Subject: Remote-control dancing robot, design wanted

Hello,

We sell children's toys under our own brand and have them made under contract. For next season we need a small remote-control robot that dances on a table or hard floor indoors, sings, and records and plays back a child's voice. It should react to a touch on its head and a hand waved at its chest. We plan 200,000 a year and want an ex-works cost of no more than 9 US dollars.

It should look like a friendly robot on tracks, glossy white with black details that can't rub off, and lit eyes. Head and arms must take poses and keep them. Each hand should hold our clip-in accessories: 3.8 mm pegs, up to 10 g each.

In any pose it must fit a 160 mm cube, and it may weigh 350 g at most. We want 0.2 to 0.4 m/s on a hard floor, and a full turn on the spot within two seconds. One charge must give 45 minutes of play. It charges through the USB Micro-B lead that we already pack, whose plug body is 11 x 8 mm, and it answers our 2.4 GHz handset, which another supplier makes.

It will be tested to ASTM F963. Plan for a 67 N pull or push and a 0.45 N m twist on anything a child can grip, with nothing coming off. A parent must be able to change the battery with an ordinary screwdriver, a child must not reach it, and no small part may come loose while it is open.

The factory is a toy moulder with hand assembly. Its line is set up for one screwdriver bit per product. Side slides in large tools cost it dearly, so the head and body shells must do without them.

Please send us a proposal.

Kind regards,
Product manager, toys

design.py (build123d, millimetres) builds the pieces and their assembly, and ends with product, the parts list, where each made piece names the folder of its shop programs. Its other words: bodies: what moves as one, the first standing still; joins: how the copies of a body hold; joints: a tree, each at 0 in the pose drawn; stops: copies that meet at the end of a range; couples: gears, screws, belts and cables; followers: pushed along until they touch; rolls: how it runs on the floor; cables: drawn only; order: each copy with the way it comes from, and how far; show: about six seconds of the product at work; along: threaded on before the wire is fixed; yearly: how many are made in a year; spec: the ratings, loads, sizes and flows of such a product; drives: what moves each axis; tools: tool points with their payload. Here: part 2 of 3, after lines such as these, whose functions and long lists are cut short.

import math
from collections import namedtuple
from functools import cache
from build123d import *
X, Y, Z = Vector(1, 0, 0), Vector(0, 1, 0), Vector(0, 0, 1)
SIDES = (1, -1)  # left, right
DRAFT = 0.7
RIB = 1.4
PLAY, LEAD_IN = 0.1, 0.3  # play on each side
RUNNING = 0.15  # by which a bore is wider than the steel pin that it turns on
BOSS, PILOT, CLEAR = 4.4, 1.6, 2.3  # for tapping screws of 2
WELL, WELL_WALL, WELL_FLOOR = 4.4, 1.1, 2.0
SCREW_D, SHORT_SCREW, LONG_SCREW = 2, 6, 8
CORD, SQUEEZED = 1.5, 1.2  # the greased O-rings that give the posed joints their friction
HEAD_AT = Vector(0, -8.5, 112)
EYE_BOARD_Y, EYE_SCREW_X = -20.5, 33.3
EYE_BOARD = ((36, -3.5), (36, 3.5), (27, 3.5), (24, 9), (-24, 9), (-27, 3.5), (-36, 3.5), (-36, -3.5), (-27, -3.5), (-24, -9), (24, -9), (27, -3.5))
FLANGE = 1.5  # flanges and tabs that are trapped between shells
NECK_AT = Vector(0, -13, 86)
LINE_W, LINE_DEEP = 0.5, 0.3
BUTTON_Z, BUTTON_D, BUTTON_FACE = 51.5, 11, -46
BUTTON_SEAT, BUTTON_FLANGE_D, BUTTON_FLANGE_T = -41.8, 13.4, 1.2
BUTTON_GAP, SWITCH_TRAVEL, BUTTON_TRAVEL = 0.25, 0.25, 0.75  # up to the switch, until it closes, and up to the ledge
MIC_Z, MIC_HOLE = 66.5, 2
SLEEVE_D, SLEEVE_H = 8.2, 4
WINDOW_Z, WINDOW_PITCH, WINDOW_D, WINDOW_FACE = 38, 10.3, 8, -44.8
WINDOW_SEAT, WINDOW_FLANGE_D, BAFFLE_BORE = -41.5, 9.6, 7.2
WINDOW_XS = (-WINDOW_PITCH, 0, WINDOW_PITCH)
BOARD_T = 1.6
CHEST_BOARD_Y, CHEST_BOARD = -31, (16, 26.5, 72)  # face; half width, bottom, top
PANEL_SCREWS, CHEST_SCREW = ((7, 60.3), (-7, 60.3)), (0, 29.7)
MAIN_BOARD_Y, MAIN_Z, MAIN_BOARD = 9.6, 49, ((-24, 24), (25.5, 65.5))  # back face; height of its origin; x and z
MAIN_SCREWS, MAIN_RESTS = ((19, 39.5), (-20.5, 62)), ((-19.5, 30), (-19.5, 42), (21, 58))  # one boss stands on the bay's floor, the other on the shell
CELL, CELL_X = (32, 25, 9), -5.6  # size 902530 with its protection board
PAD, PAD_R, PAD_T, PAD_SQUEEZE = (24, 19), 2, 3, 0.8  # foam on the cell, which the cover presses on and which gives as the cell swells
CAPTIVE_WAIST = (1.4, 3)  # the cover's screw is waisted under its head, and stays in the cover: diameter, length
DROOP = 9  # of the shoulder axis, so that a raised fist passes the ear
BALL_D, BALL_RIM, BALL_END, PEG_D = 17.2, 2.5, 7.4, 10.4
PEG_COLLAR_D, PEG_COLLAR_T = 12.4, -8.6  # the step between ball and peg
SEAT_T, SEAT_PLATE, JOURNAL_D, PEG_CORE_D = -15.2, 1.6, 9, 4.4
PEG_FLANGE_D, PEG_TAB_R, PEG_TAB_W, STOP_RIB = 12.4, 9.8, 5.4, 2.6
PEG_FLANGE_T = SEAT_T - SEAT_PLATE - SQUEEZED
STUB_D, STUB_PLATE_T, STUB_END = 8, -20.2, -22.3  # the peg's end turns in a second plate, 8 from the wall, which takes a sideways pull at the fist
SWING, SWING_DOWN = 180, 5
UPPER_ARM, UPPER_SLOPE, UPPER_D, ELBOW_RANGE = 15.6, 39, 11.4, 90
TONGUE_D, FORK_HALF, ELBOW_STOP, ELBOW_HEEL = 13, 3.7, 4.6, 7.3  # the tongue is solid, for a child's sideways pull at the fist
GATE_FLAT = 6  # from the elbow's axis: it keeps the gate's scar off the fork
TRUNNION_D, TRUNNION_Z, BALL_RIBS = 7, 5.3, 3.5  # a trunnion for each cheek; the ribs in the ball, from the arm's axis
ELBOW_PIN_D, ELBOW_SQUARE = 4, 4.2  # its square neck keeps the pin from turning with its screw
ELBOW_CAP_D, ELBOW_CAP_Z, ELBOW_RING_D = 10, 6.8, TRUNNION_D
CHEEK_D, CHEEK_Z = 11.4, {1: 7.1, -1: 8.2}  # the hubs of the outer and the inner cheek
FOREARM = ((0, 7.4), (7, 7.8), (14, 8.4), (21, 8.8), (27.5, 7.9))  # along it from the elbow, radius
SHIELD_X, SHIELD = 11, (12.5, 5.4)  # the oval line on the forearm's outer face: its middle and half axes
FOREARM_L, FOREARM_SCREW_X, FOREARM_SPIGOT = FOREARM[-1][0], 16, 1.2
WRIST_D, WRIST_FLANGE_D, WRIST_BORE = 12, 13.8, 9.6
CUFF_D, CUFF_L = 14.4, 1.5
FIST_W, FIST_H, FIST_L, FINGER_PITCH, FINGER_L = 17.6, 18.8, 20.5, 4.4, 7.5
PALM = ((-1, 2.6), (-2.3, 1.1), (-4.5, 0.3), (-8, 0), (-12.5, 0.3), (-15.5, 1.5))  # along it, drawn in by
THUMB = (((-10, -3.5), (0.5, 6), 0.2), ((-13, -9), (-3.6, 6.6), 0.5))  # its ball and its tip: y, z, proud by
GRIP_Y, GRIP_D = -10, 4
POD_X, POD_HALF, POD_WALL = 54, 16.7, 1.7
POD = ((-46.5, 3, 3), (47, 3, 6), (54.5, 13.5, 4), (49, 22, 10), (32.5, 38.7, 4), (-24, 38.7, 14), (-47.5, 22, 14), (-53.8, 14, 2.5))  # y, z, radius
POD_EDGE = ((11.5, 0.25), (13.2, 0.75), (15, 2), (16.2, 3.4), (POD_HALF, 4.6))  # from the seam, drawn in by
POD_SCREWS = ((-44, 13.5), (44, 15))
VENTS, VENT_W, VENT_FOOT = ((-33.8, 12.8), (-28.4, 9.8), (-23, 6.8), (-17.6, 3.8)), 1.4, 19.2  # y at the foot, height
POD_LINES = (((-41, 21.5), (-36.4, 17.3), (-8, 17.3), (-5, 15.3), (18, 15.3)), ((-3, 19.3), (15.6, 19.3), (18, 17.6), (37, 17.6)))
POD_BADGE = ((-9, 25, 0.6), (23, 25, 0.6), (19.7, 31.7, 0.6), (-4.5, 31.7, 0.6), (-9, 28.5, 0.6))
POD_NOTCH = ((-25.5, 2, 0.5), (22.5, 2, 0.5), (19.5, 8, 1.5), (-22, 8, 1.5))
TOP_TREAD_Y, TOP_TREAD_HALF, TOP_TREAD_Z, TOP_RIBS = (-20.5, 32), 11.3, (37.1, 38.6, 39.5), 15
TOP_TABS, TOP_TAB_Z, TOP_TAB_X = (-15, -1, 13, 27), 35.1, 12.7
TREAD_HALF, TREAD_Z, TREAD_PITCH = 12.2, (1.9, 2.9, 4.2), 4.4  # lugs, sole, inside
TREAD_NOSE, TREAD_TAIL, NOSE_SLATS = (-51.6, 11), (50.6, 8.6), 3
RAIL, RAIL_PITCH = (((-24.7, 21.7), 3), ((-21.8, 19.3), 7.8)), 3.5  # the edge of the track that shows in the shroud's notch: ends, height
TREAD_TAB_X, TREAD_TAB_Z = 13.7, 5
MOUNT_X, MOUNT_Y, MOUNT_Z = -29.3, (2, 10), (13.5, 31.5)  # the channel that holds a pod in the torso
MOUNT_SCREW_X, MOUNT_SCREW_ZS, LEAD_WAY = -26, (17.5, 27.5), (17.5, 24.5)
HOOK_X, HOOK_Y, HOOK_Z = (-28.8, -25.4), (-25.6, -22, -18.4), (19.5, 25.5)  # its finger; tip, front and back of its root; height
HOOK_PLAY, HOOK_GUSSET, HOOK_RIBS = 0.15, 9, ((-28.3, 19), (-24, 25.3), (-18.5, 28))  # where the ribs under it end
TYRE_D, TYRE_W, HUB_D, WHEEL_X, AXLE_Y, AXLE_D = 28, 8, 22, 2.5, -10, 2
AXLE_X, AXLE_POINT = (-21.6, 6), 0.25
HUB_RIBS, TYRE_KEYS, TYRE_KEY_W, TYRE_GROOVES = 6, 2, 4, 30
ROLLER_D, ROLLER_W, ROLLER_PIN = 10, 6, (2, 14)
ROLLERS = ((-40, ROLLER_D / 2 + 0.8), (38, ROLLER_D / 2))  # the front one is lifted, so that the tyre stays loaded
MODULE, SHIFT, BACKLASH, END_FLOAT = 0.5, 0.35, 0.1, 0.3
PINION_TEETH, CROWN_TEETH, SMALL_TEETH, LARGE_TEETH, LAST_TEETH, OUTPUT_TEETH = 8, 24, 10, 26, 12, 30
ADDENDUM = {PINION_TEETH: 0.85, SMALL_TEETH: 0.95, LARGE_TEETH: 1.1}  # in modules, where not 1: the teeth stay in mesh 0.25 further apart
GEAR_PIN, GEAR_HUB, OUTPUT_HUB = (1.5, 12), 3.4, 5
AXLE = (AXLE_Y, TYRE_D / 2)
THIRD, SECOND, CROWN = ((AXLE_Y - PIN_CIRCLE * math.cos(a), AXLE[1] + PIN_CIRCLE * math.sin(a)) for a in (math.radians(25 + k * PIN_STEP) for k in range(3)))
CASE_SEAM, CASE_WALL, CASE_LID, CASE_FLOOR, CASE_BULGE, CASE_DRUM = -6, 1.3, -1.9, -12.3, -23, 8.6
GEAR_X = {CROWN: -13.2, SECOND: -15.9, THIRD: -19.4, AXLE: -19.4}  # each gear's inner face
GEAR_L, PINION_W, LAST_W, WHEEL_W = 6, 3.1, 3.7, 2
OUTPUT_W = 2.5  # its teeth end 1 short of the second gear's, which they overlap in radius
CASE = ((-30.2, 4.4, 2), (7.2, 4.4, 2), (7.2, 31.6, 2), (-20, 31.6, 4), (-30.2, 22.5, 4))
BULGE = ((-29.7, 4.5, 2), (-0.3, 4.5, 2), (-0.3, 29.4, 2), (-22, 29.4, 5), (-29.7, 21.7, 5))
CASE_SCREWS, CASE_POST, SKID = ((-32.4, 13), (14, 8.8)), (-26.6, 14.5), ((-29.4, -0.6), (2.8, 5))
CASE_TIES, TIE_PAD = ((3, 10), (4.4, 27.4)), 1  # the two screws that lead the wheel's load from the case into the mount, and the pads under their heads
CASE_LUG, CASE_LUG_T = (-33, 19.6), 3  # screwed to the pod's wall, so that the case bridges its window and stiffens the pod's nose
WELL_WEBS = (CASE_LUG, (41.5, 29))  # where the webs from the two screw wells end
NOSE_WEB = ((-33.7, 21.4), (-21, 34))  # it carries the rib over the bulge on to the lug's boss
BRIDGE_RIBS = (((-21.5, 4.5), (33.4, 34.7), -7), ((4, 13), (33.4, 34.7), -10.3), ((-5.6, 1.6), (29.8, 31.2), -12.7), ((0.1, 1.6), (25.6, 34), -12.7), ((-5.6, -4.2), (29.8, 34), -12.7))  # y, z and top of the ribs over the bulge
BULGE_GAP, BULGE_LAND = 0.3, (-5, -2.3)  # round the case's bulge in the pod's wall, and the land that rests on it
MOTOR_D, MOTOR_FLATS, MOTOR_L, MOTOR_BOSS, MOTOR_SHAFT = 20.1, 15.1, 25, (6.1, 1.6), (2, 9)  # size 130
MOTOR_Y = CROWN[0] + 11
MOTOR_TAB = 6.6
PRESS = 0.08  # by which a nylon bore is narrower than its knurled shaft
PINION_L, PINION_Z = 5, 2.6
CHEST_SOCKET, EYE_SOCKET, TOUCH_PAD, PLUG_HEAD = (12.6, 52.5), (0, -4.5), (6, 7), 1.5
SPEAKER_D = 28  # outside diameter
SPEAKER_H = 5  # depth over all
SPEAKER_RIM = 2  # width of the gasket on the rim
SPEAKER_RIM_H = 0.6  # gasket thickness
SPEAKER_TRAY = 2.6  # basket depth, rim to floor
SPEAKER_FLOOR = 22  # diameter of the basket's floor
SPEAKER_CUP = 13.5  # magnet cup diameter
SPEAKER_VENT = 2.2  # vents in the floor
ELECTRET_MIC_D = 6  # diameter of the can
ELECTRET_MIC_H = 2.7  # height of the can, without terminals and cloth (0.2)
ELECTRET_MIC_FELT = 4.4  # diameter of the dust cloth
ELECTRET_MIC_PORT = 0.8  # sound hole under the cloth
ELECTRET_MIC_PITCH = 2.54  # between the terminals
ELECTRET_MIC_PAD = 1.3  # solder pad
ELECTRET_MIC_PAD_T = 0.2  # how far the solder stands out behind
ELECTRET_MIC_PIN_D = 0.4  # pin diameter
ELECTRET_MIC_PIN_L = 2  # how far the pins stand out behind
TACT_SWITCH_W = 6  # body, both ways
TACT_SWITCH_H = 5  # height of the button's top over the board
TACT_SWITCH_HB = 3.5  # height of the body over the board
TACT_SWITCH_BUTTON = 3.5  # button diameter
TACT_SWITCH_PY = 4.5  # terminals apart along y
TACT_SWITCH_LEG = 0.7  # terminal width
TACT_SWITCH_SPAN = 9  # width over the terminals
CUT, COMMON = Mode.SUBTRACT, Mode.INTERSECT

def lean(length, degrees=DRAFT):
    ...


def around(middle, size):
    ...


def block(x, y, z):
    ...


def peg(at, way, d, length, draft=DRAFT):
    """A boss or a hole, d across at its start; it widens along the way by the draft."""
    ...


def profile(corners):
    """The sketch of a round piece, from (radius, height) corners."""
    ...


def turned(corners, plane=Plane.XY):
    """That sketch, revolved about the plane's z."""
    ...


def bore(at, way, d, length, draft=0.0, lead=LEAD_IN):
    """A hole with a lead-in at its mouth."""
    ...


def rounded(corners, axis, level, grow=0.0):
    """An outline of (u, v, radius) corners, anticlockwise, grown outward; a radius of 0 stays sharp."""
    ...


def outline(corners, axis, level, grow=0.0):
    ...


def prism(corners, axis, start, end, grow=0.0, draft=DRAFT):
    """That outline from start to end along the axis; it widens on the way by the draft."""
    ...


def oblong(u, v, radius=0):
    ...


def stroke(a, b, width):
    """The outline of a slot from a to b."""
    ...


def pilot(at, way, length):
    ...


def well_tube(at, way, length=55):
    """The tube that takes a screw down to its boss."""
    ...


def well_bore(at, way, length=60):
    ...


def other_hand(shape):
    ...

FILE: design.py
def make_power_button():
    """z points out of the chest from the flange's seat, y up."""
    r, face, stem = BUTTON_D / 2, BUTTON_SEAT - BUTTON_FACE, BUTTON_SEAT - CHEST_BOARD_Y + TACT_SWITCH_H + BUTTON_GAP
    with BuildPart() as part:
        revolve(profile([(0, stem), (1.4, stem), (1.55, face - 1.6), (r - 1.4, face - 1.6), (r - 1.3, -BUTTON_FLANGE_T), (BUTTON_FLANGE_D / 2, -BUTTON_FLANGE_T),
                         (BUTTON_FLANGE_D / 2, 0), (r, 0), (r - 0.06, face - 0.6), (r - 0.6, face), (r - 1.1, face), (r - 1.4, face - 0.25), (0, face - 0.25)]), Axis.Z)
        add(block((-1, 1), (r, BUTTON_FLANGE_D / 2 + 0.7), (-BUTTON_FLANGE_T, 0)))  # key
        with BuildSketch(Plane.XY.offset(face - 0.25)):  # the power sign, in relief
            Circle(3.1)
            Circle(2.3, mode=CUT)
            with Locations((0, 2.5)):
                Rectangle(2.4, 3, mode=CUT)
            with Locations((0, 1.3)):
                SlotOverall(4.4, 0.9, rotation=90)
        extrude(amount=0.35)
    return part.part


def make_sensor_window():
    """Dark PC that lets infrared through. z points out of the chest from the flange's seat."""
    r, face, spigot = WINDOW_D / 2, WINDOW_SEAT - WINDOW_FACE, BAFFLE_BORE / 2 - PLAY
    with BuildPart() as part:
        revolve(profile([(0, face - 2.1), (2.3, face - 2.1), (2.4, -2), (spigot, -2), (spigot, -1), (WINDOW_FLANGE_D / 2, -1), (WINDOW_FLANGE_D / 2, 0), (r, 0), (r - 0.05, face - 0.3),
                         (r - 0.35, face), (r - 0.9, face), (r - 1.6, face - 0.9), (0, face - 0.9)]), Axis.Z)
        add(Solid.make_sphere(3, Plane((0, 0, face - 2.9))) & block((-3, 3), (-3, 3), (face - 1, face + 1)))  # lens
    return part.part


BAFFLE_H = CHEST_BOARD_Y - WINDOW_SEAT - 1


def make_sensor_baffle():
    """Three dark tubes from the chest board to the windows, so that the receiver doesn't see the emitters."""
    with BuildPart() as part:
        add([peg((x, 0, BAFFLE_H), -Z, WINDOW_FLANGE_D - 0.1, BAFFLE_H) for x in WINDOW_XS])
        add(prism(oblong(around(0, 2 * WINDOW_PITCH), around(0, 6)), "z", BAFFLE_H, 0))
        add([peg((x, 0, BAFFLE_H), -Z, BAFFLE_BORE, BAFFLE_H) for x in WINDOW_XS], mode=CUT)
        add(block(around(0, 4.2), (-6, 6), (0, 1.5)), mode=CUT)  # room for the receiver's leads
    return part.part


def make_microphone_sleeve():
    grip, lip, can = ELECTRET_MIC_D / 2 - 0.1, ELECTRET_MIC_FELT / 2 + 0.1, ELECTRET_MIC_H + ELECTRET_MIC_PAD_T
    with BuildPart() as part:
        revolve(profile([(grip, 0), (SLEEVE_D / 2 + 0.05, 0), (SLEEVE_D / 2, SLEEVE_H), (lip, SLEEVE_H), (lip, can), (grip, can)]), Axis.Z)
    return part.part


# ======== Arms

ELBOW = Pos(-UPPER_ARM * math.cos(math.radians(UPPER_SLOPE)), -UPPER_ARM * math.sin(math.radians(UPPER_SLOPE)))
TONGUE = (-FORK_HALF + 0.05, FORK_HALF - SQUEEZED)


@cache
def make_upper_arm_left():
    """Ball, flanged peg and the tongue of the elbow with its two trunnions. The tongue's front edge and its heel are the elbow's stops."""
    ball, collar, peg_r, journal, flange, stub, core = (d / 2 for d in (BALL_D, PEG_COLLAR_D, PEG_D, JOURNAL_D, PEG_FLANGE_D, STUB_D, PEG_CORE_D))
    along, fork, end, (under, over) = ELBOW * Rot(0, 0, UPPER_SLOPE), FOREARM[0][1] - 0.4, PEG_FLANGE_T - FLANGE, TONGUE
    web = ((-ELBOW_STOP, -ELBOW_HEEL, 0.8), (UPPER_ARM - 1, -ELBOW_HEEL, 0), (UPPER_ARM - 1, ELBOW_STOP, 0), (-ELBOW_STOP, ELBOW_STOP, 0))
    trunnion = lambda start, tip: turned([(0, start), (TRUNNION_D / 2, start), (TRUNNION_D / 2, tip - math.copysign(LEAD_IN, tip)), (TRUNNION_D / 2 - LEAD_IN, tip), (0, tip)])
    hollow = turned([(0, STUB_END + 1.6), (core - 0.1, STUB_END + 1.6), (core + 0.1, -12), (core + 0.9, -8), (core + 1, -4.4), (ball - 2.6, -2.8), (ball - 1.65, 0.3), (ball - 1.6, 3), (0, 3)])
    ribs = [along * prism(oblong((fork, UPPER_ARM + ball), around(s * BALL_RIBS, 1.8)), "z", 0.3, -13) for s in SIDES]
    with BuildPart() as part:
        add(along * (peg((3, -1.4, 0.5), X, UPPER_D + 1, UPPER_ARM - 5, 0) & block((0, 20), (-ELBOW_HEEL + 0.1, ELBOW_STOP - 0.1), (-9, over - 0.5))))  # the stump under the ball
        add(ELBOW * turned([(0, 9), (fork, 9), (fork, under + 0.5), (fork + 0.2, under - 0.3), (fork + 1.2, -7), (0, -7)]), mode=CUT)  # it ramps down to the tongue
        with BuildSketch(Plane.XZ):
            with BuildLine():
                Polyline((collar, -5.9), (collar, PEG_COLLAR_T), (peg_r + 0.1, PEG_COLLAR_T - 0.4), (peg_r, SEAT_T), (journal, SEAT_T), (journal, PEG_FLANGE_T), (flange, PEG_FLANGE_T),
                         (flange, end + LEAD_IN), (flange - LEAD_IN, end), (stub, end), (stub, STUB_END + LEAD_IN), (stub - LEAD_IN, STUB_END), (0, STUB_END), (0, BALL_RIM), (ball, BALL_RIM), (ball - 0.1, -1.5))
                ThreePointArc((ball - 0.1, -1.5), (ball - 0.8, -3.9), (collar, -5.9))
            make_face()
        revolve(axis=Axis.Z)
        add([along * prism(web, "z", under, over), ELBOW * peg((0, 0, under), Z, TONGUE_D, over - under)])
        add(ELBOW * prism(oblong((-TONGUE_D, -GATE_FLAT), around(0, 8)), "z", over, under - 1), mode=CUT)
        add([ELBOW * trunnion(0, s * TRUNNION_Z) for s in SIDES])
        add(Rot(0, 0, -SWING_DOWN) * block((flange - 1.5, 12), around(0, PEG_TAB_W), (end, PEG_FLANGE_T)) & peg((0, 0, end), Z, 2 * PEG_TAB_R, FLANGE, 0))  # stop tab
        add(hollow.cut(*ribs), mode=CUT)  # the ribs lead the tongue's moment into the peg
        add(ELBOW * bore((0, 0, TRUNNION_Z), -Z, ELBOW_PIN_D + 2 * PLAY + 0.2, 2 * TRUNNION_Z + 0.5, -0.55), mode=CUT)
    return part.part


def make_upper_arm_right():
    return other_hand(make_upper_arm_left())


def make_shoulder_cap():
    ball, spigot = BALL_D / 2, BALL_D / 2 - 1.68
    with BuildPart() as part:
        with BuildSketch(Plane.XZ):
            with BuildLine():
                Polyline((ball, BALL_RIM), (spigot, BALL_RIM), (spigot, 0.8), (spigot - LEAD_IN, 0.5), (spigot - 1.2, 0.5), (spigot - 1.3, BALL_RIM + 1.2),
                         (2, BALL_END - 1.7), (0, BALL_END - 1.7), (0, BALL_END), (0.6, BALL_END))
                RadiusArc((0.6, BALL_END), (ball, BALL_RIM), ball + 1)
            make_face()
        revolve(axis=Axis.Z)
    return part.part


WRIST_FLAT = WRIST_D / 2 + PLAY


def forearm_body(inset=0.0):
    """The forearm's outside, drawn in by inset; x runs from the elbow to the wrist."""
    elbow, rows = FOREARM[0][1] - inset, [(x, r - inset) for x, r in FOREARM]
    with BuildSketch() as sketch:
        with BuildLine():
            RadiusArc((-elbow, 0), rows[0], elbow)
            Spline(*rows)
            Polyline(rows[-1], (FOREARM_L, 0), (-elbow, 0))
        make_face()
    return sketch.sketch.face()


def forearm_half(side):
    """The half on that side of z. The two make a fork on the upper arm's trunnions, and grip the fist's flange."""
    end, neck, flange, top = FOREARM_L, WRIST_D / 2 + PLAY / 2, WRIST_FLANGE_D / 2 + PLAY, CHEEK_Z[side]
    groove = (end - 2 * FLANGE - PLAY, end - FLANGE)
    room = [(0, end + 1), (neck, end + 1), (neck, groove[1]), (flange, groove[1]), (flange, groove[0]), (flange - 0.4, groove[0]), *((r - 1.8, x) for x, r in FOREARM[3:1:-1]), (5.7, 8.4), (0, 8.2)]
    hub = [(0, FORK_HALF - 1), (CHEEK_D / 2 + 0.5, FORK_HALF - 1), (CHEEK_D / 2, CHEEK_Z[1] - 0.3), (CHEEK_D / 2 - 0.3 - 1.5 * (top - CHEEK_Z[1]), top), (0, top)]
    with BuildPart() as part:
        revolve(forearm_body(), Axis.X, 180 * side)
        add(turned(hub, Plane((0, 0, 0), z_dir=Z * side)))
        add(turned(room, Plane.YZ), mode=CUT)
        add([block((-9, ELBOW_STOP), (-9, 9), around(0, 2 * FORK_HALF)), peg((0, 0, -FORK_HALF), Z, TONGUE_D + 0.5, 2 * FORK_HALF, 0)], mode=CUT)
        add(bore(Z * side * FORK_HALF, Z * side, TRUNNION_D + RUNNING, TRUNNION_Z + PLAY - FORK_HALF, lead=0.2), mode=CUT)
        add([block((groove[0] - 0.1, groove[1] + 0.1), (s * (WRIST_FLAT + 0.05), s * (flange + 0.3)), (0, side * 3.4)) for s in SIDES])  # they meet the flange's flats
    return part.part


def forearm_post(d, side, start=0.0):
    return peg((FOREARM_SCREW_X, 0, start), Z * side, d, 10) & peg((0, 0, 0), X, 2 * FOREARM[2][1] - 1.6, FOREARM_L, 0)


def shield_line():
    oval = lambda grow: Solid.extrude(Face(Wire([Edge.make_ellipse(SHIELD[0] + grow, SHIELD[1] + grow, Plane((SHIELD_X, 0, 1)))])), Z * 9)
    line = oval(LINE_W / 2).cut(oval(-LINE_W / 2)) & block((CHEEK_D / 2 + 1, FOREARM_L), (-9, 9), (0, 11))
    return line.cut(Solid.revolve(forearm_body(LINE_DEEP), 180, Axis.X))


def make_forearm_outer():
    """Its screw boss is a spigot in the inner half, so that the halves can't slide on each other."""
    square = oblong(*[around(0, ELBOW_SQUARE + 2 * PLAY)] * 2, 0.3)
    with BuildPart() as part:
        add(forearm_half(1))
        add(forearm_post(BOSS, 1, -FOREARM_SPIGOT))
        add([peg((0, 0, ELBOW_CAP_Z), Z, ELBOW_CAP_D + 2 * PLAY, 4), prism(square, "z", TRUNNION_Z, ELBOW_CAP_Z + 0.1, draft=2), shield_line()], mode=CUT)
        add(pilot((FOREARM_SCREW_X, 0, -FOREARM_SPIGOT), Z, 7.5), mode=CUT)
    return part.part


FOREARM_SCREWS = ((0, 0, -TRUNNION_Z - PLAY - 1.3), (FOREARM_SCREW_X, 0, -FOREARM_SPIGOT - FLANGE))


def make_forearm_inner():
    with BuildPart() as part:
        add(forearm_half(-1))
        add(forearm_post(WELL + 2 * WELL_WALL + 0.4, -1))
        add([well_bore(Vector(at) + Z * WELL_FLOOR, -Z, 12) for at in FOREARM_SCREWS], mode=CUT)
        add(bore((FOREARM_SCREW_X, 0, 0), -Z, BOSS + PLAY, FOREARM_SPIGOT, lead=0.2), mode=CUT)
    return part.part


def make_elbow_pin():
    """The blue accent, a ring round a dome: its square neck lies in the outer cheek, and a screw from the inner cheek draws the fork onto the friction ring."""
    r, head, z, foot = ELBOW_PIN_D / 2, ELBOW_CAP_D / 2, ELBOW_CAP_Z, -TRUNNION_Z - PLAY
    with BuildPart() as part:
        revolve(profile([(0, foot), (r - LEAD_IN, foot), (r, foot + LEAD_IN), (r + 0.1, TRUNNION_Z), (r, TRUNNION_Z + 0.3), (r, z), (head, z), (head - 0.05, z + 0.8), (head - 0.5, z + 1.2),
                         (head - 1.2, z + 1.2), (head - 1.5, z + 0.9), (head - 1.9, z + 0.9), (head - 2.8, z + 1.3), (0, z + 1.5)]), Axis.Z)
        add(prism(oblong(*[around(0, ELBOW_SQUARE)] * 2, 0.4), "z", TRUNNION_Z + 0.2, z, grow=0.01, draft=2))
        add(pilot((0, 0, foot), Z, 10), mode=CUT)
    return part.part


@cache
def make_fist_left():
    """The wrist is the origin; the knuckles point to -y, the back of the hand to +x."""
    w, h, neck, flange, tip, root = FIST_W / 2, FIST_H / 2, WRIST_D / 2, WRIST_FLANGE_D / 2, -FIST_L, FINGER_L - FIST_L
    section = ((w, 0.1 - h, 6), (w, h - 0.1, 6), (0, h, 0), (1 - w, h - 0.1, 5.6), (1 - w, 0.1 - h, 5.6), (0, -h, 0))
    finger = ((1 - w, tip + 0.7, 3.4), (0, tip, 20), (w - 0.6, tip + 0.7, 4), (w - 0.4, root - 0.2, 2.2), (0, root, 0), (0.8 - w, root - 0.2, 2.2))
    with BuildPart() as part:
        loft([outline(section, "y", y, -inset) for y, inset in PALM])
        add(turned([(0, -CUFF_L), (CUFF_D / 2 - 0.3, -CUFF_L), (CUFF_D / 2, -0.05), (neck, -0.05), (neck, FLANGE + 0.05), (flange, FLANGE + 0.05), (flange, 2 * FLANGE), (0, 2 * FLANGE)],
                   Plane((0, 0, 0), z_dir=Y)))
        for k in range(4):
            pad = prism(finger, "z", *around((k - 1.5) * FINGER_PITCH, FINGER_PITCH + 0.3), grow=-0.35 * (k in (0, 3)), draft=0)
            add(pad.fillet(1.75, [e for e in pad.edges() if e.bounding_box().size.Z < 0.01]))
        for y, z, proud in THUMB:
            pad = prism(oblong(y, z, 1.9), "x", 3.5 - w, -w - proud, draft=-3)
            add(pad.fillet(1.3, pad.faces().sort_by(Axis.X)[0].edges()))
        add(peg((0, GRIP_Y, h + 0.5), -Z, GRIP_D + 2, 2, 10))
        add([Rot(0, DROOP, 0) * block((-9, 9), (FLANGE, 4), (s * WRIST_FLAT, s * 9)) for s in SIDES], mode=CUT)  # flats, parallel to the elbow's axis
        add(peg((0, tip + 3.6, 0), Y, WRIST_BORE - 0.4, FIST_L, 0.55), mode=CUT)
        add([peg((0, GRIP_Y, 0), way, GRIP_D, 12) for way in (Z, -Z)], mode=CUT)  # the hole for accessories
    return part.part


def make_fist_right():
    return other_hand(make_fist_left())


# ======== Pods (drawn for the left one)


@cache
def pod_body(side, inset=0.0):
    """Half a pod, on that side of its seam, drawn in by inset; a room reaches past the seam."""
    rows = [(side * (x - inset * k / (len(POD_EDGE) - 1)), -(drawn + inset * (1 - 0.5 * k / (len(POD_EDGE) - 1)))) for k, (x, drawn) in enumerate(POD_EDGE)]
    band = Solid.make_loft([rounded(POD, "x", -side * bool(inset), -inset), rounded(POD, "x", *rows[0])], ruled=True)
    return band.fuse(Solid.make_loft([rounded(POD, "x", *row) for row in rows]))


def in_pod(side, *ribs):
    return [s for rib in ribs for s in (rib & pod_body(side, POD_WALL - 0.6)).solids()]


def tread_way():
    """The side view of the opening that the lower tread fills."""
    (y0, z0), (y1, z1) = TREAD_NOSE, TREAD_TAIL
    return (-60, -3), (60, -3), (60, z1 + PLAY), (y1 - 8, z1 + PLAY), (y1 - 12, 5.2), (y0 + 12, 5.2), (y0 + 8, z0 + PLAY), (-60, z0 + PLAY)


def tread_openings(side):
    top = oblong(TOP_TREAD_Y, (35.5, 50))
    return [prism(tread_way(), "x", side * (TREAD_HALF + PLAY), -side, draft=0.55), prism(top, "x", side * (TOP_TREAD_HALF + PLAY), -side, PLAY, 0.55)]


def pod_half(side):
    """What shroud and inner shell share: the openings for the treads, and the ribs that hold treads and roller pins."""
    reach = WHEEL_X + side * (ROLLER_W / 2 + 1)
    with BuildPart() as part:
        add(pod_body(side))
        add(pod_body(side, POD_WALL), mode=CUT)
        add(tread_openings(side), mode=CUT)
        add(in_pod(side, *(prism(oblong(around(y, RIB), (TOP_TAB_Z - 1.8, 40)), "x", side * (TOP_TREAD_HALF + PLAY), side * 17) for y in TOP_TABS)))
        add(in_pod(side, *(prism(oblong(around(y, 3), (z + 1.08, z + 2.7)), "x", reach, side * 17, draft=0.55) for y, z in ROLLERS)))  # the pins bear on these
        add(in_pod(side, *(prism(stroke((y, z + 2.2), boss, RIB), "x", reach, side * 17, draft=0.55) for (y, z), boss in zip(ROLLERS, POD_SCREWS))))  # struts to the screw bosses
        add([block((0, side * (TOP_TAB_X + PLAY)), around(y, 6.2), (TOP_TAB_Z - 0.05, TOP_TAB_Z + 1.25)) for y in TOP_TABS], mode=CUT)
        add([block((0, side * (TREAD_TAB_X + PLAY)), around(y, 5.2), (TREAD_TAB_Z - 0.05, z + ROLLER_PIN[0] / 2 + 0.02)) for y, z in ROLLERS], mode=CUT)
    return part.part


def pod_vents():
    return [prism(stroke((y, VENT_FOOT), (y + high, VENT_FOOT + high), VENT_W), "x", POD_HALF - 3.5, POD_HALF + 1, draft=0) for y, high in VENTS]


def pod_notch():
    return prism(POD_NOTCH, "x", 20, 5)


@cache
def make_pod_shroud_left():
    face = POD_HALF - LINE_DEEP
    with BuildPart() as part:
        add(pod_half(1))
        add([peg((-1, y, z), X, BOSS, POD_HALF) for y, z in POD_SCREWS])
        add(peg((CASE_SEAM + MOTOR_FLATS / 2 + PLAY + CASE_WALL, MOTOR_Y + MOTOR_L / 2, CROWN[1]), X, 7, 12.5))  # two posts hold the gear case against the inner shell
        add(peg((CASE_LID, *CASE_POST), X, 4, POD_HALF - CASE_LID - 1))
        add([peg((face - POD_WALL, MOTOR_Y + MOTOR_L / 2, CROWN[1]), -X, 4.2, 14), peg((face - POD_WALL, *CASE_POST), -X, 1.6, 18)], mode=CUT)
        add([pod_notch(), *pod_vents(), prism(POD_BADGE, "x", face, POD_HALF + 1, draft=20)], mode=CUT)
        extrude([outline(stroke(a, b, LINE_W), "x", face) for line in POD_LINES for a, b in zip(line, line[1:])], 1, dir=X, mode=CUT)
        add([pilot((-1, y, z), X, POD_HALF - POD_WALL + 0.6) for y, z in POD_SCREWS], mode=CUT)
    return part.part


def case_window():
    window = prism(((BULGE[0][0], -3, 0), (BULGE[1][0], -3, 0), *BULGE[2:]), "x", -22, -5, BULGE_GAP)
    return window.cut(prism(oblong(BULGE_LAND, (BULGE[2][1], BULGE[2][1] + 3)), "x", -23, -4, draft=-DRAFT))


def pod_wells():
    return [well_bore((-1, y, z), -X, 20) for y, z in POD_SCREWS]

@cache
def make_pod_inner_left():
    """The channel on its wall keys into the torso, takes two screws there and carries the motor's leads."""
    (y0, y1), (z0, z1), wall = MOUNT_Y, MOUNT_Z, -POD_HALF + POD_WALL
    lug = (CASE_SEAM - CASE_LUG_T, *CASE_LUG)
    with BuildPart() as part:
        add(pod_half(-1))
        add(in_pod(-1, *(well_tube((0, y, z), -X, 20) for y, z in POD_SCREWS)))
        add(in_pod(-1, *(prism(oblong(y, z), "x", top, -17, draft=0.55) for y, z, top in BRIDGE_RIBS)))
        add(in_pod(-1, peg(lug, -X, BOSS, 10)))
        add(in_pod(-1, *(prism(stroke(well, end, RIB), "x", lug[0] - 0.5, -17, draft=0.55) for well, end in zip(POD_SCREWS, WELL_WEBS))))
        add(in_pod(-1, prism(stroke(*NOSE_WEB, RIB), "x", lug[0] - 0.5, -17, draft=0.55)))
        add(pilot(lug, -X, 5.9), mode=CUT)
        add(prism(oblong(MOUNT_Y, MOUNT_Z), "x", wall - 1, MOUNT_X, draft=-0.55))
        add(block((MOUNT_X, -POD_HALF), (y1 - 1, y1), (z0 + 1, z1 - 1)))
        add(prism(oblong((y0 - 2, y1 - WELL_FLOOR), (z0 + 1.9, z1 - 1.9)), "x", -POD_HALF, MOUNT_X - 1), mode=CUT)
        add([prism(oblong((0.4, y1 - 1), pad, 1), "x", -POD_HALF - TIE_PAD, wall - 1) for pad in ((CASE_TIES[0][1] - 2.6, z0 + 1), (LEAD_WAY[1] + 0.3, z1 - 0.6))])
        add([peg((wall + 1, y, z), -X, CLEAR, 5) for y, z in CASE_TIES], mode=CUT)
        extrude(outline(oblong((y0, y1 - 2.5), LEAD_WAY, 1.5), "x", -POD_HALF - 1), POD_WALL + 2, dir=X, mode=CUT)
        add([peg((MOUNT_SCREW_X, y0, z), Y, CLEAR, 10, 0) for z in MOUNT_SCREW_ZS], mode=CUT)
        add(case_window(), mode=CUT)
        add([*pod_wells(), *(bore((0, y, z), -X, BOSS + 2 * PLAY, 1) for y, z in POD_SCREWS)], mode=CUT)
    return part.part


def make_pod_shroud_right():
    return other_hand(make_pod_shroud_left())


def make_pod_inner_right():
    return other_hand(make_pod_inner_left())


def make_top_tread():
    (y0, y1), (under, face, top), half = TOP_TREAD_Y, TOP_TREAD_Z, TOP_TREAD_HALF
    pitch = (y1 - y0) / TOP_RIBS
    ribs = [(y1 - pitch * (k + t), z) for k in range(TOP_RIBS) for t, z in ((0.1, face), (0.3, top), (0.7, top), (0.9, face))]
    with BuildPart() as part:
        extrude(outline(((y0, under), (y1, under), (y1, face), *ribs, (y0, face)), "x", 0), half, both=True)
        add([block((s * (half - 1.2), s * half), around(y, 6), (TOP_TAB_Z, under + 0.5)) for s in SIDES for y in TOP_TABS])  # legs
        add(prism(oblong(around(0, 2 * half), (y0 - 1, y1 + 1)), "z", TOP_TAB_Z, top + 1, draft=-1), mode=COMMON)  # draft
        add([block((s * (half - 1), s * TOP_TAB_X), around(y, 6), (TOP_TAB_Z, TOP_TAB_Z + 1.2)) for s in SIDES for y in TOP_TABS])  # their tabs lie in the shells' ribs
    return part.part


def tread_section():
    """The side view of the lower tread: a sole that turns up at both ends."""
    (y0, z0), (y1, z1), (_, sole, inside) = TREAD_NOSE, TREAD_TAIL, TREAD_Z
    tail = [(y1 - 5.4, sole), (y1 - 2.9, sole + 0.3), (y1 - 2.7, z1 - 3.2), (y1 - 0.2, z1 - 2.6), (y1, z1), (y1 - 1.8, z1), (y1 - 4.2, z1 - 2.2), (y1 - 5, inside)]
    return (y0 + 2.4, z0), (y0 + 0.7, z0), (y0 + 4.6, sole), *tail, (y0 + 5.6, inside)


def tread_lugs():
    """Slats across the nose, and staggered lugs under the sole."""
    (y0, z0), (low, sole, _), half = TREAD_NOSE, TREAD_Z, TREAD_HALF
    lugs, first = [], y0 + 6.6
    for k in range(NOSE_SLATS):
        y, z = y0 + 1.5 * k, z0 - 1.1 - 2.85 * k
        lugs.append(prism(((y - 0.4, z - 0.7, 0.5), (y + 2.4, z - 1, 0), (y + 1.8, z + 1, 0), (y - 0.4, z + 0.7, 0.5)), "x", -half, half, draft=0))
    for k in range(int(2 * (TREAD_TAIL[0] - 6 - first) / TREAD_PITCH)):
        y, side = first + k * TREAD_PITCH / 2, SIDES[k % 2]
        lugs.append(prism(((y - 0.8, low), (y + 0.8, low), (y + 1.4, sole), (y - 1.4, sole)), "x", side * 0.3, side * half, draft=0))
    return lugs


@cache
def make_bottom_tread_left():
    """A dummy track. The tyre and the rollers reach through it; the rollers' pins lie in its slots."""
    (_, sole, inside), half, (pin_d, pin_l), rail = TREAD_Z, TREAD_HALF, ROLLER_PIN, POD_HALF - 1.2
    (front, rear), foot = RAIL[0]
    teeth = [front + 2.6 + k * RAIL_PITCH for k in range(int((rear - front - 2) / RAIL_PITCH))]
    with BuildPart() as part:
        extrude(outline(tread_section(), "x", 0), half, both=True)
        add(tread_lugs())
        loft([outline(oblong((rail - 1.6, rail), ends), "z", z, -lean(z - foot)) for ends, z in RAIL])
        add(block((half - 1.5, rail - 0.5), (front + 2, rear - 2), (foot, inside + 1)))
        add([prism(((y - 0.9, foot - 0.1), (y + 0.9, foot - 0.1), (y + 0.5, foot + 1.1), (y - 0.5, foot + 1.1)), "x", half, rail + 1, draft=0) for y in teeth], mode=CUT)
        add([block((-x, x), around(y, 5), (start, z + pin_d / 2)) for y, z in ROLLERS for x, start in ((half, sole + 0.5), (TREAD_TAB_X, TREAD_TAB_Z))])  # pin beds, which end in tabs
        extrude([outline(oblong(around(y, pin_d + RUNNING), (z - pin_d / 2, z + 5), pin_d / 2), "x", WHEEL_X) for y, z in ROLLERS], pin_l / 2 + 0.15, both=True, mode=CUT)
        windows = [oblong(around(WHEEL_X, ROLLER_W + 0.3), around(y, ROLLER_D + 0.6), 0.5) for y, _ in ROLLERS] + [oblong(around(WHEEL_X, TYRE_W + 1.2), around(AXLE_Y, 22), 1)]
        extrude([outline(window, "z", 0) for window in windows], inside + 4, dir=Z, mode=CUT)
    return part.part


def make_bottom_tread_right():
    return other_hand(make_bottom_tread_left())


# ======== Drive (drawn for the left pod)

GEAR_SPOTS = (CROWN, SECOND, THIRD)


def motor_tub(side, grow=0.0):
    """The motor's bed on that side of the case's seam."""
    y, z, r = (MOTOR_Y - 0.03, MOTOR_Y + MOTOR_L + PLAY), CROWN[1], MOTOR_D / 2 + PLAY
    rows = ((0, r + 0.04, 0.08), (3, r, 0.05), (MOTOR_FLATS / 2 + PLAY + grow, 7.3 - 0.5 * grow, 0))
    return Solid.make_loft([rounded(oblong((y[0] - more, y[1] + more), around(z, 2 * half)), "x", CASE_SEAM + side * x, grow) for x, half, more in rows], ruled=True)


def case_body(side, inset=0.0):
    """The gear case on that side of its seam: its outside or, drawn in by the wall, its room."""
    deep = CASE_LID - CASE_SEAM if side > 0 else CASE_DRUM
    tub = lambda corners, end: prism(corners, "x", CASE_SEAM, end - side * inset, -inset, -DRAFT)
    drum = lambda at, d: peg((CASE_SEAM, *at), X * side, d - 2 * inset, deep - inset, -DRAFT)
    tubs = [tub(CASE, CASE_LID if side > 0 else CASE_FLOOR), motor_tub(side, CASE_WALL - inset), drum(SECOND, 17.6)]
    return tubs if side > 0 else [*tubs, tub(BULGE, CASE_BULGE), drum(CROWN, 10)]


def motor_notches():
    """For the motor's two bosses and its two tabs."""
    tabs = [block(around(CASE_SEAM, 3), (MOTOR_Y + 9, MOTOR_Y + MOTOR_L + 3), around(CROWN[1] + s * MOTOR_TAB, 2.4)) for s in SIDES]
    return [peg((CASE_SEAM, MOTOR_Y - 3, CROWN[1]), Y, MOTOR_BOSS[0] + PLAY, MOTOR_L + 6, 0), *tabs]


def case_half(side):
    with BuildPart() as part:
        add(case_body(side))
        add([peg((CASE_SEAM, y, z), X * side, 5.8, WELL_FLOOR if side > 0 else 6, -DRAFT) for y, z in CASE_SCREWS])
        add(case_body(side, CASE_WALL), mode=CUT)
        add(motor_notches(), mode=CUT)
    return part.part


def pin_start(at):
    return GEAR_X[at] - (2.6 if at == THIRD else 3)


def case_hook():
    """It stands on the bulge and points forward, between the two screws of the mount; two gussets back it."""
    (inner, outer), (tip, front, back), (low, high), floor = HOOK_X, HOOK_Y, HOOK_Z, CASE_BULGE + 0.5
    plan = ((floor, back + 0.1), (inner, back, 1), (inner + 0.05, tip, 0.8), (outer - 0.05, tip, 0.8), (outer, front, 0.6), (floor, front - 0.05))
    hook = prism(plan, "z", low, high, draft=0) & prism(oblong((tip - 1, back + 1), HOOK_Z), "x", floor, inner - 1, draft=-DRAFT)
    gussets = [prism(((floor, back - 1), (floor, back + HOOK_GUSSET), (inner + 1.2, back - 0.2), (inner + 1.2, back - 1)), "z", z, z + CASE_WALL, draft=0) for z in (low + 0.3, high - 0.3 - CASE_WALL)]
    return [hook, *gussets]


@cache
def make_gear_case_left():
    """The inner half: its bulge holds the last two stages, stands through the pod's wall and hooks into the torso."""
    wall, (y, z) = POD_WALL - POD_HALF, CASE_LUG
    with BuildPart() as part:
        add(case_half(-1))
        add([boss for y, z in CASE_TIES for boss in (peg((wall, y, z), X, BOSS, CASE_FLOOR - wall + 0.5), peg((wall + 7, y, z), -X, BOSS, 4))])
        add([pilot((wall, y, z), X, 6) for y, z in CASE_TIES], mode=CUT)
        add(prism(((y - 1.2, z - 5.2, 0), (y + 3.5, z - 5.2, 0), (y + 3.5, z + 2.8, 0), (y - 2.8, z + 2.8, 2.5), (y - 2.8, z - 1, 2.5)), "x", CASE_SEAM, CASE_SEAM - CASE_LUG_T, draft=-DRAFT))
        add(peg((CASE_SEAM - CASE_LUG_T - 1, y, z), X, CLEAR, CASE_LUG_T + 2), mode=CUT)
        add(prism(oblong(*SKID), "x", CASE_FLOOR, CASE_BULGE, draft=-DRAFT))
        add(case_hook())
        add([prism(stroke(THIRD, end, CASE_WALL), "x", GEAR_X[THIRD] - 0.7, CASE_BULGE + 0.6) for end in HOOK_RIBS])  # they lead the hook's pull into the walls
        add([peg((x - PLAY, *at), -X, GEAR_HUB + (at == AXLE), x - CASE_BULGE - 0.6) for at, x in GEAR_X.items()])
        add(prism(oblong((CROWN[0], BULGE[1][0] - 0.8), around(CROWN[1], 3)), "x", GEAR_X[CROWN] - 0.4, CASE_BULGE + 0.6))  # ties that boss to the wall
        add([bore((GEAR_X[at] - PLAY, *at), -X, GEAR_PIN[0] - 0.03, GEAR_X[at] - PLAY - pin_start(at)) for at in GEAR_SPOTS], mode=CUT)
        add(bore((GEAR_X[AXLE] - PLAY, *AXLE), -X, AXLE_D + RUNNING, GEAR_X[AXLE] - AXLE_X[0] + 0.2), mode=CUT)
        add([pilot((CASE_SEAM, y, z), -X, 4.9) for y, z in CASE_SCREWS], mode=CUT)
    return part.part


@cache
def make_gear_lid_left():
    ends = {at: x + GEAR_L + END_FLOAT - PLAY for at, x in GEAR_X.items()}
    with BuildPart() as part:
        add(case_half(1))
        add([peg((x, *at), X, GEAR_HUB + (at == AXLE), CASE_LID - x - 0.5, 0.55) for at, x in ends.items()])
        add([bore((ends[at], *at), X, GEAR_PIN[0] + 0.05, pin_start(at) + GEAR_PIN[1] + 0.2 - ends[at]) for at in GEAR_SPOTS], mode=CUT)
        add([peg((CASE_LID - 3, *AXLE), X, AXLE_D + RUNNING, 4, 0), peg((CASE_LID - 3, *AXLE), -X, AXLE_D + RUNNING, 10)], mode=CUT)
        add([well_bore((CASE_SEAM, y, z), X, 8) for y, z in CASE_SCREWS], mode=CUT)
    return part.part


def make_gear_case_right():
    return other_hand(make_gear_case_left())


def make_gear_lid_right():
    return other_hand(make_gear_lid_left())


def spur(teeth, shift, level=0.0):
    """The sketch of an involute wheel of 20 degrees at that height, with a tooth on +x."""
    pitch, pressure = MODULE * teeth / 2, math.radians(20)
    base, root, tip = pitch * math.cos(pressure), pitch + MODULE * (shift - 1.25), pitch + MODULE * (shift + ADDENDUM.get(teeth, 1))
    involute = lambda a: math.tan(a) - a
    at_base = (MODULE * (math.pi / 2 + 2 * shift * math.tan(pressure)) - BACKLASH / 2) / (2 * pitch) + involute(pressure)
    half = lambda r: at_base - involute(math.acos(min(base / r, 1)))
    low, edges = max(base, root + 0.02), []
    for k in range(teeth):
        point = lambda r, side, k=k: Vector(r * math.cos(a := math.tau * k / teeth + side * half(r)), r * math.sin(a), level)
        flank = lambda side: [point(r, side) for r in (low, (low + tip) / 2, tip)]
        edges += [Edge.make_line(point(root, -1), point(low, -1)), Edge.make_three_point_arc(*flank(-1)), Edge.make_line(point(tip, -1), point(tip, 1)),
                  Edge.make_three_point_arc(*flank(1)[::-1]), Edge.make_line(point(low, 1), point(root, 1)), Edge.make_line(point(root, 1), point(root, -1, k + 1))]
    return Face(Wire(edges))


def make_pinion():
    with BuildPart() as part:
        extrude(spur(PINION_TEETH, SHIFT), PINION_L)
        add(bore((0, 0, 0), Z, MOTOR_SHAFT[0] - PRESS, PINION_L, lead=0.2), mode=CUT)
    return part.part


def make_crown_gear():
    """Face teeth for the motor's pinion, and the first small wheel. The teeth grow sharper outward."""
    pitch = MODULE * CROWN_TEETH / 2
    datum = CASE_SEAM - MODULE * (PINION_TEETH / 2 + SHIFT) - GEAR_X[CROWN]
    root, tip = datum - 1.25 * MODULE, datum + 0.9 * MODULE
    section = lambda r, foot, top: rounded(((-foot, root - 0.1), (foot, root - 0.1), (top, tip), (-top, tip)), "x", r)
    tooth = Solid.make_loft([section(pitch - 0.15, 0.52, 0.17), section(pitch + 0.85, 0.66, 0.06)], ruled=True)
    with BuildPart() as part:
        extrude(spur(SMALL_TEETH, SHIFT), PINION_W)
        add([peg((0, 0, PINION_W), Z, 2 * pitch + 1.9, root - PINION_W, 0), peg((0, 0, PINION_W), Z, GEAR_HUB, GEAR_L - PINION_W, 0)])
        with PolarLocations(0, CROWN_TEETH):
            add(tooth)
        add(bore((0, 0, 0), Z, GEAR_PIN[0] + RUNNING, GEAR_L), mode=CUT)
    return part.part


def compound_gear(small, width):
    with BuildPart() as part:
        extrude(spur(small, SHIFT), width)
        extrude(spur(LARGE_TEETH, -SHIFT, width), WHEEL_W)
        add(peg((0, 0, width), Z, GEAR_HUB, GEAR_L - width, 0))
        add(bore((0, 0, 0), Z, GEAR_PIN[0] + RUNNING, GEAR_L), mode=CUT)
    return part.part


def make_second_gear():
    return compound_gear(SMALL_TEETH, PINION_W)


def make_third_gear():
    return compound_gear(LAST_TEETH, LAST_W)


def make_output_gear():
    with BuildPart() as part:
        extrude(spur(OUTPUT_TEETH, -SHIFT), OUTPUT_W)
        add(peg((0, 0, 0), Z, OUTPUT_HUB, GEAR_L, 0))
        add(bore((0, 0, GEAR_L), -Z, AXLE_D - PRESS, GEAR_L), mode=CUT)
    return part.part


AXLE_L = AXLE_X[1] - AXLE_X[0]


def make_axle():
    """Knurled under the gear and under the hub."""
    with BuildPart() as part:
        Cylinder(AXLE_D / 2, AXLE_L, align=(Align.CENTER, Align.CENTER, Align.MIN))
        chamfer(part.edges().filter_by(GeomType.CIRCLE), AXLE_POINT)
    return part.part


def make_hub():
    """A dished wheel. The tyre lies between its flange and its lip, and keys on its rim drive it."""
    r, w = HUB_D / 2, TYRE_W
    with BuildPart() as part:
        revolve(profile([(0, 0), (r + 1.2, 0), (r + 1.2, 1), (r, 1), (r, w - 1), (r + 0.6, w - 1), (r + 0.6, w - 0.5), (r + 0.1, w), (r - 1.4, w), (r - 1.5, 1.5), (2.7, 1.5), (2.6, w), (0, w)]), Axis.Z)
        with PolarLocations(0, HUB_RIBS):
            add(prism(oblong((2.4, r - 1), around(0, 1.1)), "z", w - 2, 1))
        with PolarLocations(0, TYRE_KEYS):
            add(block((r - 0.5, r + 0.8), around(0, TYRE_KEY_W), (0.5, 4.5)))
        add(bore((0, 0, 0), Z, AXLE_D - PRESS, w), mode=CUT)
    return part.part


def make_tyre():
    """It is stretched over the hub's lip."""
    r, seat, w = TYRE_D / 2, HUB_D / 2 - 0.045, TYRE_W
    with BuildPart() as part:
        revolve(profile([(seat + 1.3, 0), (r - 0.5, 0), (r, 0.5), (r, w - 0.5), (r - 0.5, w), (seat + 0.7, w), (seat + 0.7, w - 1), (seat, w - 1), (seat, 1), (seat + 1.3, 1)]), Axis.Z)
        with PolarLocations(r + 0.1, TYRE_GROOVES, 180 / TYRE_GROOVES):
            Cylinder(0.55, 3 * w, mode=CUT)
        with PolarLocations(0, TYRE_KEYS):
            add(block((seat - 0.5, seat + 0.9), around(0, TYRE_KEY_W), (0, 4.6)), mode=CUT)
    return part.part


def make_roller():
    r, hole, w = ROLLER_D / 2, (ROLLER_PIN[0] + RUNNING) / 2, ROLLER_W
    side = [(hole, LEAD_IN), (hole + LEAD_IN, 0), (2.2, 0), (2.4, 2), (r - 1.4, 2), (r - 1.2, 0.3), (r - 0.5, 0.3), (r - 0.08, 0.9)]
    with BuildPart() as part:
        revolve(profile([*side, (r, w / 2), *((x, w - z) for x, z in reversed(side))]), Axis.Z)
    return part.part


# ======== Boards: z points to the front, y up

BOARD_HOLE = 2.2
MIC_PINS, MIC_PIN_HOLE = [(s * ELECTRET_MIC_PITCH / 2, MIC_Z - BUTTON_Z) for s in SIDES], 0.7
BOARD_OUTLINES = {"eye": EYE_BOARD, "chest": oblong(around(0, 2 * CHEST_BOARD[0]), [z - BUTTON_Z for z in CHEST_BOARD[1:]]), "main": oblong(MAIN_BOARD[0], [z - MAIN_Z for z in MAIN_BOARD[1]])}
BOARD_HOLES = {"eye": [(s * EYE_SCREW_X, 0) for s in SIDES], "chest": [(x, z - BUTTON_Z) for x, z in (*PANEL_SCREWS, CHEST_SCREW)], "main": [(x, z - MAIN_Z) for x, z in MAIN_SCREWS]}


def board_outline(name):
    return outline([(*corner[:2], 1) for corner in BOARD_OUTLINES[name]], "z", 0)


def bare_board(name):
    with BuildPart() as part:
        extrude(board_outline(name), BOARD_T, dir=Z)
        with Locations(*BOARD_HOLES[name]):
            Hole(BOARD_HOLE / 2)
    return part.part


def make_eye_board():
    return bare_board("eye")


def make_chest_board():
    """The microphone's pins go through it, and are soldered by hand from behind."""
    with BuildPart() as part:
        add(bare_board("chest"))
        with Locations(*MIC_PINS):
            Hole(MIC_PIN_HOLE / 2)
    return part.part


def make_main_board():
    return bare_board("main")


def make_cell_pad():
    with BuildPart() as part:
        with BuildSketch():
            RectangleRounded(*PAD, PAD_R)
        extrude(amount=PAD_T)
    return part.part


# ======== Bought parts

ON, UNDER = (Align.CENTER, Align.CENTER, Align.MIN), (Align.CENTER, Align.CENTER, Align.MAX)


def make_screw(length, waist=None):
    r = SCREW_D / 2
    shank = [(r, -waist[1] - 0.1), (waist[0] / 2, -waist[1]), (waist[0] / 2, 0)] if waist else [(r, 0)]
    point = [(0.7, -length), (r, 0.5 - length)] if waist else [(0.2, -length), (r, 1.6 - length)]
    with BuildPart() as part:
        revolve(profile([(0, -length), *point, *shank, (1.9, 0), (1.9, 0.96), (1.3, 1.66), (0, 1.66)]), Axis.Z)
        with Locations((0, 0, 1.66)):
            Box(2, 0.5, 0.9, align=UNDER, mode=CUT)
            Box(0.5, 2, 0.9, align=UNDER, mode=CUT)
    return part.part


def make_cover_screw():
    return make_screw(LONG_SCREW, CAPTIVE_WAIST)


def make_pin(d, length):
    with BuildPart() as part:
        Cylinder(d / 2, length, align=ON)
        chamfer(part.edges().filter_by(GeomType.CIRCLE), d / 10)
    return part.part


def make_o_ring(bore):
    with BuildPart() as part:
        Torus((bore + CORD) / 2, CORD / 2)
    return part.part


def make_motor():
    with BuildPart() as part:
        for less, top, length in ((0, 0, MOTOR_L - 5), (1, 5 - MOTOR_L, 5)):  # can and end cap
            with BuildSketch(Plane.XY.offset(top)):
                Circle((MOTOR_D - less) / 2)
                Rectangle(MOTOR_D + 1, MOTOR_FLATS - less, mode=COMMON)
            extrude(amount=-length)
        fillet(part.faces().sort_by(Axis.Z)[-1].edges(), 0.9)
        Cylinder(MOTOR_BOSS[0] / 2, MOTOR_BOSS[1], align=ON)
        Cylinder(MOTOR_SHAFT[0] / 2 + 0.02, 5.2, mode=CUT)
        with Locations((0, 0, -MOTOR_L)):
            Cylinder(MOTOR_BOSS[0] / 2, 1.5, align=UNDER)
            with Locations((MOTOR_TAB, 0), (-MOTOR_TAB, 0)):
                Box(0.4, 2, 3, align=UNDER)
    return part.part


def make_motor_shaft():
    with BuildPart() as part:
        with Locations((0, 0, -2.5)):
            Cylinder(MOTOR_SHAFT[0] / 2, MOTOR_SHAFT[1] + 2.5, align=ON)
        chamfer(part.edges().group_by(Axis.Z)[-1], 0.2)
    return part.part


def make_speaker_basket():
    a, b, g = SPEAKER_D / 2 - SPEAKER_RIM - 0.8, SPEAKER_FLOOR / 2, -SPEAKER_RIM_H
    with BuildPart() as basket:
        with BuildSketch(Plane.XZ):  # 0.5 mm sheet, pressed to a tray with a flat rim
            with BuildLine():
                Polyline((0, -SPEAKER_TRAY), (b, -SPEAKER_TRAY), (a, g), (SPEAKER_D / 2, g), (SPEAKER_D / 2, g - 0.5), (a + 0.5, g - 0.5),
                         (b + 0.4, -SPEAKER_TRAY - 0.5), (0, -SPEAKER_TRAY - 0.5), close=True)
            make_face()
        revolve(axis=Axis.Z)
        with PolarLocations((SPEAKER_CUP + SPEAKER_FLOOR) / 4, 6):
            Cylinder(SPEAKER_VENT / 2, 100, mode=CUT)
        with Locations((0, 0, -SPEAKER_H)):
            Cylinder(SPEAKER_CUP / 2, SPEAKER_H - SPEAKER_TRAY, align=ON)  # the magnet in its cup
        fillet(basket.edges().group_by(Axis.Z)[0], 0.5)
    return basket.part


def make_speaker_cone():
    a, g, c = SPEAKER_D / 2 - SPEAKER_RIM, -SPEAKER_RIM_H, SPEAKER_CUP * 0.36
    roll, low = 0.07 * SPEAKER_D, -SPEAKER_TRAY + 0.6
    with BuildPart() as cone:
        with BuildSketch(Plane.XZ):  # rim, roll, cone and dome: one curve drawn twice, 0.25 mm apart
            with BuildLine():
                for up in (0, 0.25):
                    Line((a - 0.02, g + up), (a - 0.8, g + up))
                    ThreePointArc((a - 0.8, g + up), (a - 0.8 - roll / 2, g + up + 0.1 * roll), (a - 0.8 - roll, g + up))
                    Line((a - 0.8 - roll, g + up), (c, low + up))
                    ThreePointArc((c, low + up), (c / 2, low + up + 0.19 * c), (0, low + up + 0.25 * c))
                Line((a - 0.02, g), (a - 0.02, g + 0.25))
                Line((0, low + 0.25 * c), (0, low + 0.25 * c + 0.25))
            make_face()
        revolve(axis=Axis.Z)
    return cone.part


def make_speaker_gasket():
    with BuildPart() as gasket:
        Cylinder(SPEAKER_D / 2, SPEAKER_RIM_H, align=UNDER)
        Cylinder(SPEAKER_D / 2 - SPEAKER_RIM, SPEAKER_RIM_H, align=UNDER, mode=CUT)
    return gasket.part


def make_speaker_terminals():
    wide = (SPEAKER_FLOOR - SPEAKER_CUP) / 2 - 0.6
    with BuildPart() as terminals:
        with Locations((0, -(SPEAKER_FLOOR + SPEAKER_CUP) / 4, -SPEAKER_TRAY - 0.5)):
            Box(SPEAKER_CUP * 0.38, wide, 0.6, align=UNDER)
        with Locations((-SPEAKER_CUP * 0.1, -(SPEAKER_FLOOR + SPEAKER_CUP) / 4, -SPEAKER_TRAY - 1.1), (SPEAKER_CUP * 0.1, -(SPEAKER_FLOOR + SPEAKER_CUP) / 4, -SPEAKER_TRAY - 1.1)):
            Cylinder(min(wide, SPEAKER_CUP * 0.2) * 0.4, 0.2, align=UNDER)  # solder
    return terminals.part


def make_electret_mic_can():
    with BuildPart() as can:
        Cylinder(ELECTRET_MIC_D / 2, ELECTRET_MIC_H, align=ON)
        fillet(can.edges().group_by(Axis.Z)[-1], 0.25)
        fillet(can.edges().group_by(Axis.Z)[0], 0.15)  # the edge is rolled over the board
        Cylinder(ELECTRET_MIC_D / 2 - 0.6, 0.2, align=ON, mode=CUT)
        with Locations((0, 0, 0.2)):
            Cylinder(ELECTRET_MIC_D / 2 - 0.2, ELECTRET_MIC_H - 0.4, align=ON, mode=CUT)
        with Locations((0, 0, ELECTRET_MIC_H)):
            Cylinder(ELECTRET_MIC_PORT / 2, 1, mode=CUT)
    return can.part


def make_electret_mic_cloth():
    with BuildPart() as cloth:
        with Locations((0, 0, ELECTRET_MIC_H)):
            Cylinder(ELECTRET_MIC_FELT / 2, 0.2, align=ON)
    return cloth.part


def make_electret_mic_board():
    with BuildPart() as board:
        with Locations((0, 0, 0.2)):
            Cylinder(ELECTRET_MIC_D / 2 - 0.2, 0.4, align=ON)
    return board.part


def make_electret_mic_terminals():
    with BuildPart() as terminals:
        with Locations((-ELECTRET_MIC_PITCH / 2, 0, 0.2), (ELECTRET_MIC_PITCH / 2, 0, 0.2)):
            Cylinder(ELECTRET_MIC_PAD / 2, ELECTRET_MIC_PAD_T + 0.2, align=UNDER)
            Cylinder(ELECTRET_MIC_PIN_D / 2, ELECTRET_MIC_PIN_L + 0.2, align=UNDER)
        with Locations((ELECTRET_MIC_PITCH / 2, 0, 0.2)):  # the track that joins ground to the can
            Box(ELECTRET_MIC_D / 2 - 0.6 - ELECTRET_MIC_PITCH / 2, ELECTRET_MIC_PAD / 2, 0.05, align=(Align.MIN, Align.CENTER, Align.MAX))
    return terminals.part


def make_tact_switch_body():
    side = TACT_SWITCH_W / 2
    leg = [(side - 0.3, 1), (side - 0.3, 1.3), (side + 0.7, 1.3), (side + 0.7, 0.3), (TACT_SWITCH_SPAN / 2, 0.3), (TACT_SWITCH_SPAN / 2, 0), (side + 0.4, 0), (side + 0.4, 1)]
    with BuildPart() as body:
        with Locations((0, 0, (TACT_SWITCH_HB - 0.4) / 2)):
            Box(TACT_SWITCH_W, TACT_SWITCH_W, TACT_SWITCH_HB - 0.4)
        with Locations((0, 0, TACT_SWITCH_HB - 0.2)):
            Box(TACT_SWITCH_W - 0.3, TACT_SWITCH_W - 0.3, 0.4)  # the steel cover
        with Locations(*[(s * 0.38 * TACT_SWITCH_W, t * 0.38 * TACT_SWITCH_W, TACT_SWITCH_HB + 0.1) for s in (-1, 1) for t in (-1, 1)]):
            Cylinder(0.07 * TACT_SWITCH_W, 0.2)  # the pegs that rivet it on
        with Locations((0, 0, TACT_SWITCH_HB)):
            Cylinder(TACT_SWITCH_BUTTON / 2 + 0.1, 2.6, mode=CUT)
        for y in (-TACT_SWITCH_PY / 2, TACT_SWITCH_PY / 2):
            with BuildSketch(Plane.XZ.offset(y)):
                with BuildLine():
                    Polyline(*leg, close=True)
                make_face()
                mirror(about=Plane.YZ)
            extrude(amount=TACT_SWITCH_LEG / 2, both=True)
    return body.part


def make_tact_switch_button():
    with BuildPart() as button:
        with Locations((0, 0, TACT_SWITCH_HB - 0.8)):
            Cylinder(TACT_SWITCH_BUTTON / 2, TACT_SWITCH_H - TACT_SWITCH_HB + 0.8, align=ON)
        chamfer(button.faces().sort_by(Axis.Z)[-1].edges(), 0.15)
    return button.part


def make_cell():
    with BuildPart() as part:
        Box(*CELL, align=ON)
        fillet(part.edges().filter_by(Axis.X), 2)
    return part.part


def socket_size(ways, pitch, ends, depth, high):
    return (ways - 1) * pitch + ends, depth, high


def make_socket(kind):
    long, deep, high = socket_size(*kind)
    with BuildPart() as part:
        Box(long, deep, high, align=ON)
        with Locations((0, 0, 1.2)):
            Box(long - 1, deep - 1, high, align=ON, mode=CUT)
        with Locations((0, deep / 2, 2)):
            Box(1.2, 2, high, align=ON, mode=CUT)  # keyway
    return part.part


def make_plug(kind):
    long, deep, high = socket_size(*kind)
    with BuildPart() as part:
        with Locations((0, 0, 1.2)):
            Box(long - 1, deep - 1, high - 1.2, align=ON)
        with Locations((0, deep / 2 - 0.5, 2.2)):
            Box(1, 0.8, high - 2.2, align=ON)
        with Locations((0, 0, high)):
            Box(long, deep, PLUG_HEAD, align=ON)
    return part.part


# ======== Where things stand

NAMES = {1: "left", -1: "right"}
HEAD, NECK = Pos(HEAD_AT), Pos(NECK_AT)


def facing(at, way=-Y, x_dir=X):
    return Plane(at, x_dir=x_dir, z_dir=way).location


def screwed(at, way):
    """A screw whose head bears at that point and whose tip points that way."""
    return Plane(at, z_dir=-way).location


def pod(side):
    return Pos(side * POD_X, 0, 0)


def in_line(side, x, at, turn=0.0):
    """A place on a cross axis of that pod, with z outward."""
    return Plane((side * (POD_X + x), *at), x_dir=Y, z_dir=X * side).location * Rot(0, 0, side * turn)


def meshing(phase, teeth, at, other_teeth, other_at):
    """The turn that puts the other wheel's gap opposite this wheel's tooth."""
    toward = math.degrees(math.atan2(other_at[1] - at[1], other_at[0] - at[0]))
    return toward + 180 - (180 - (toward - phase) * teeth) / other_teeth


PHASE = {CROWN: 0}
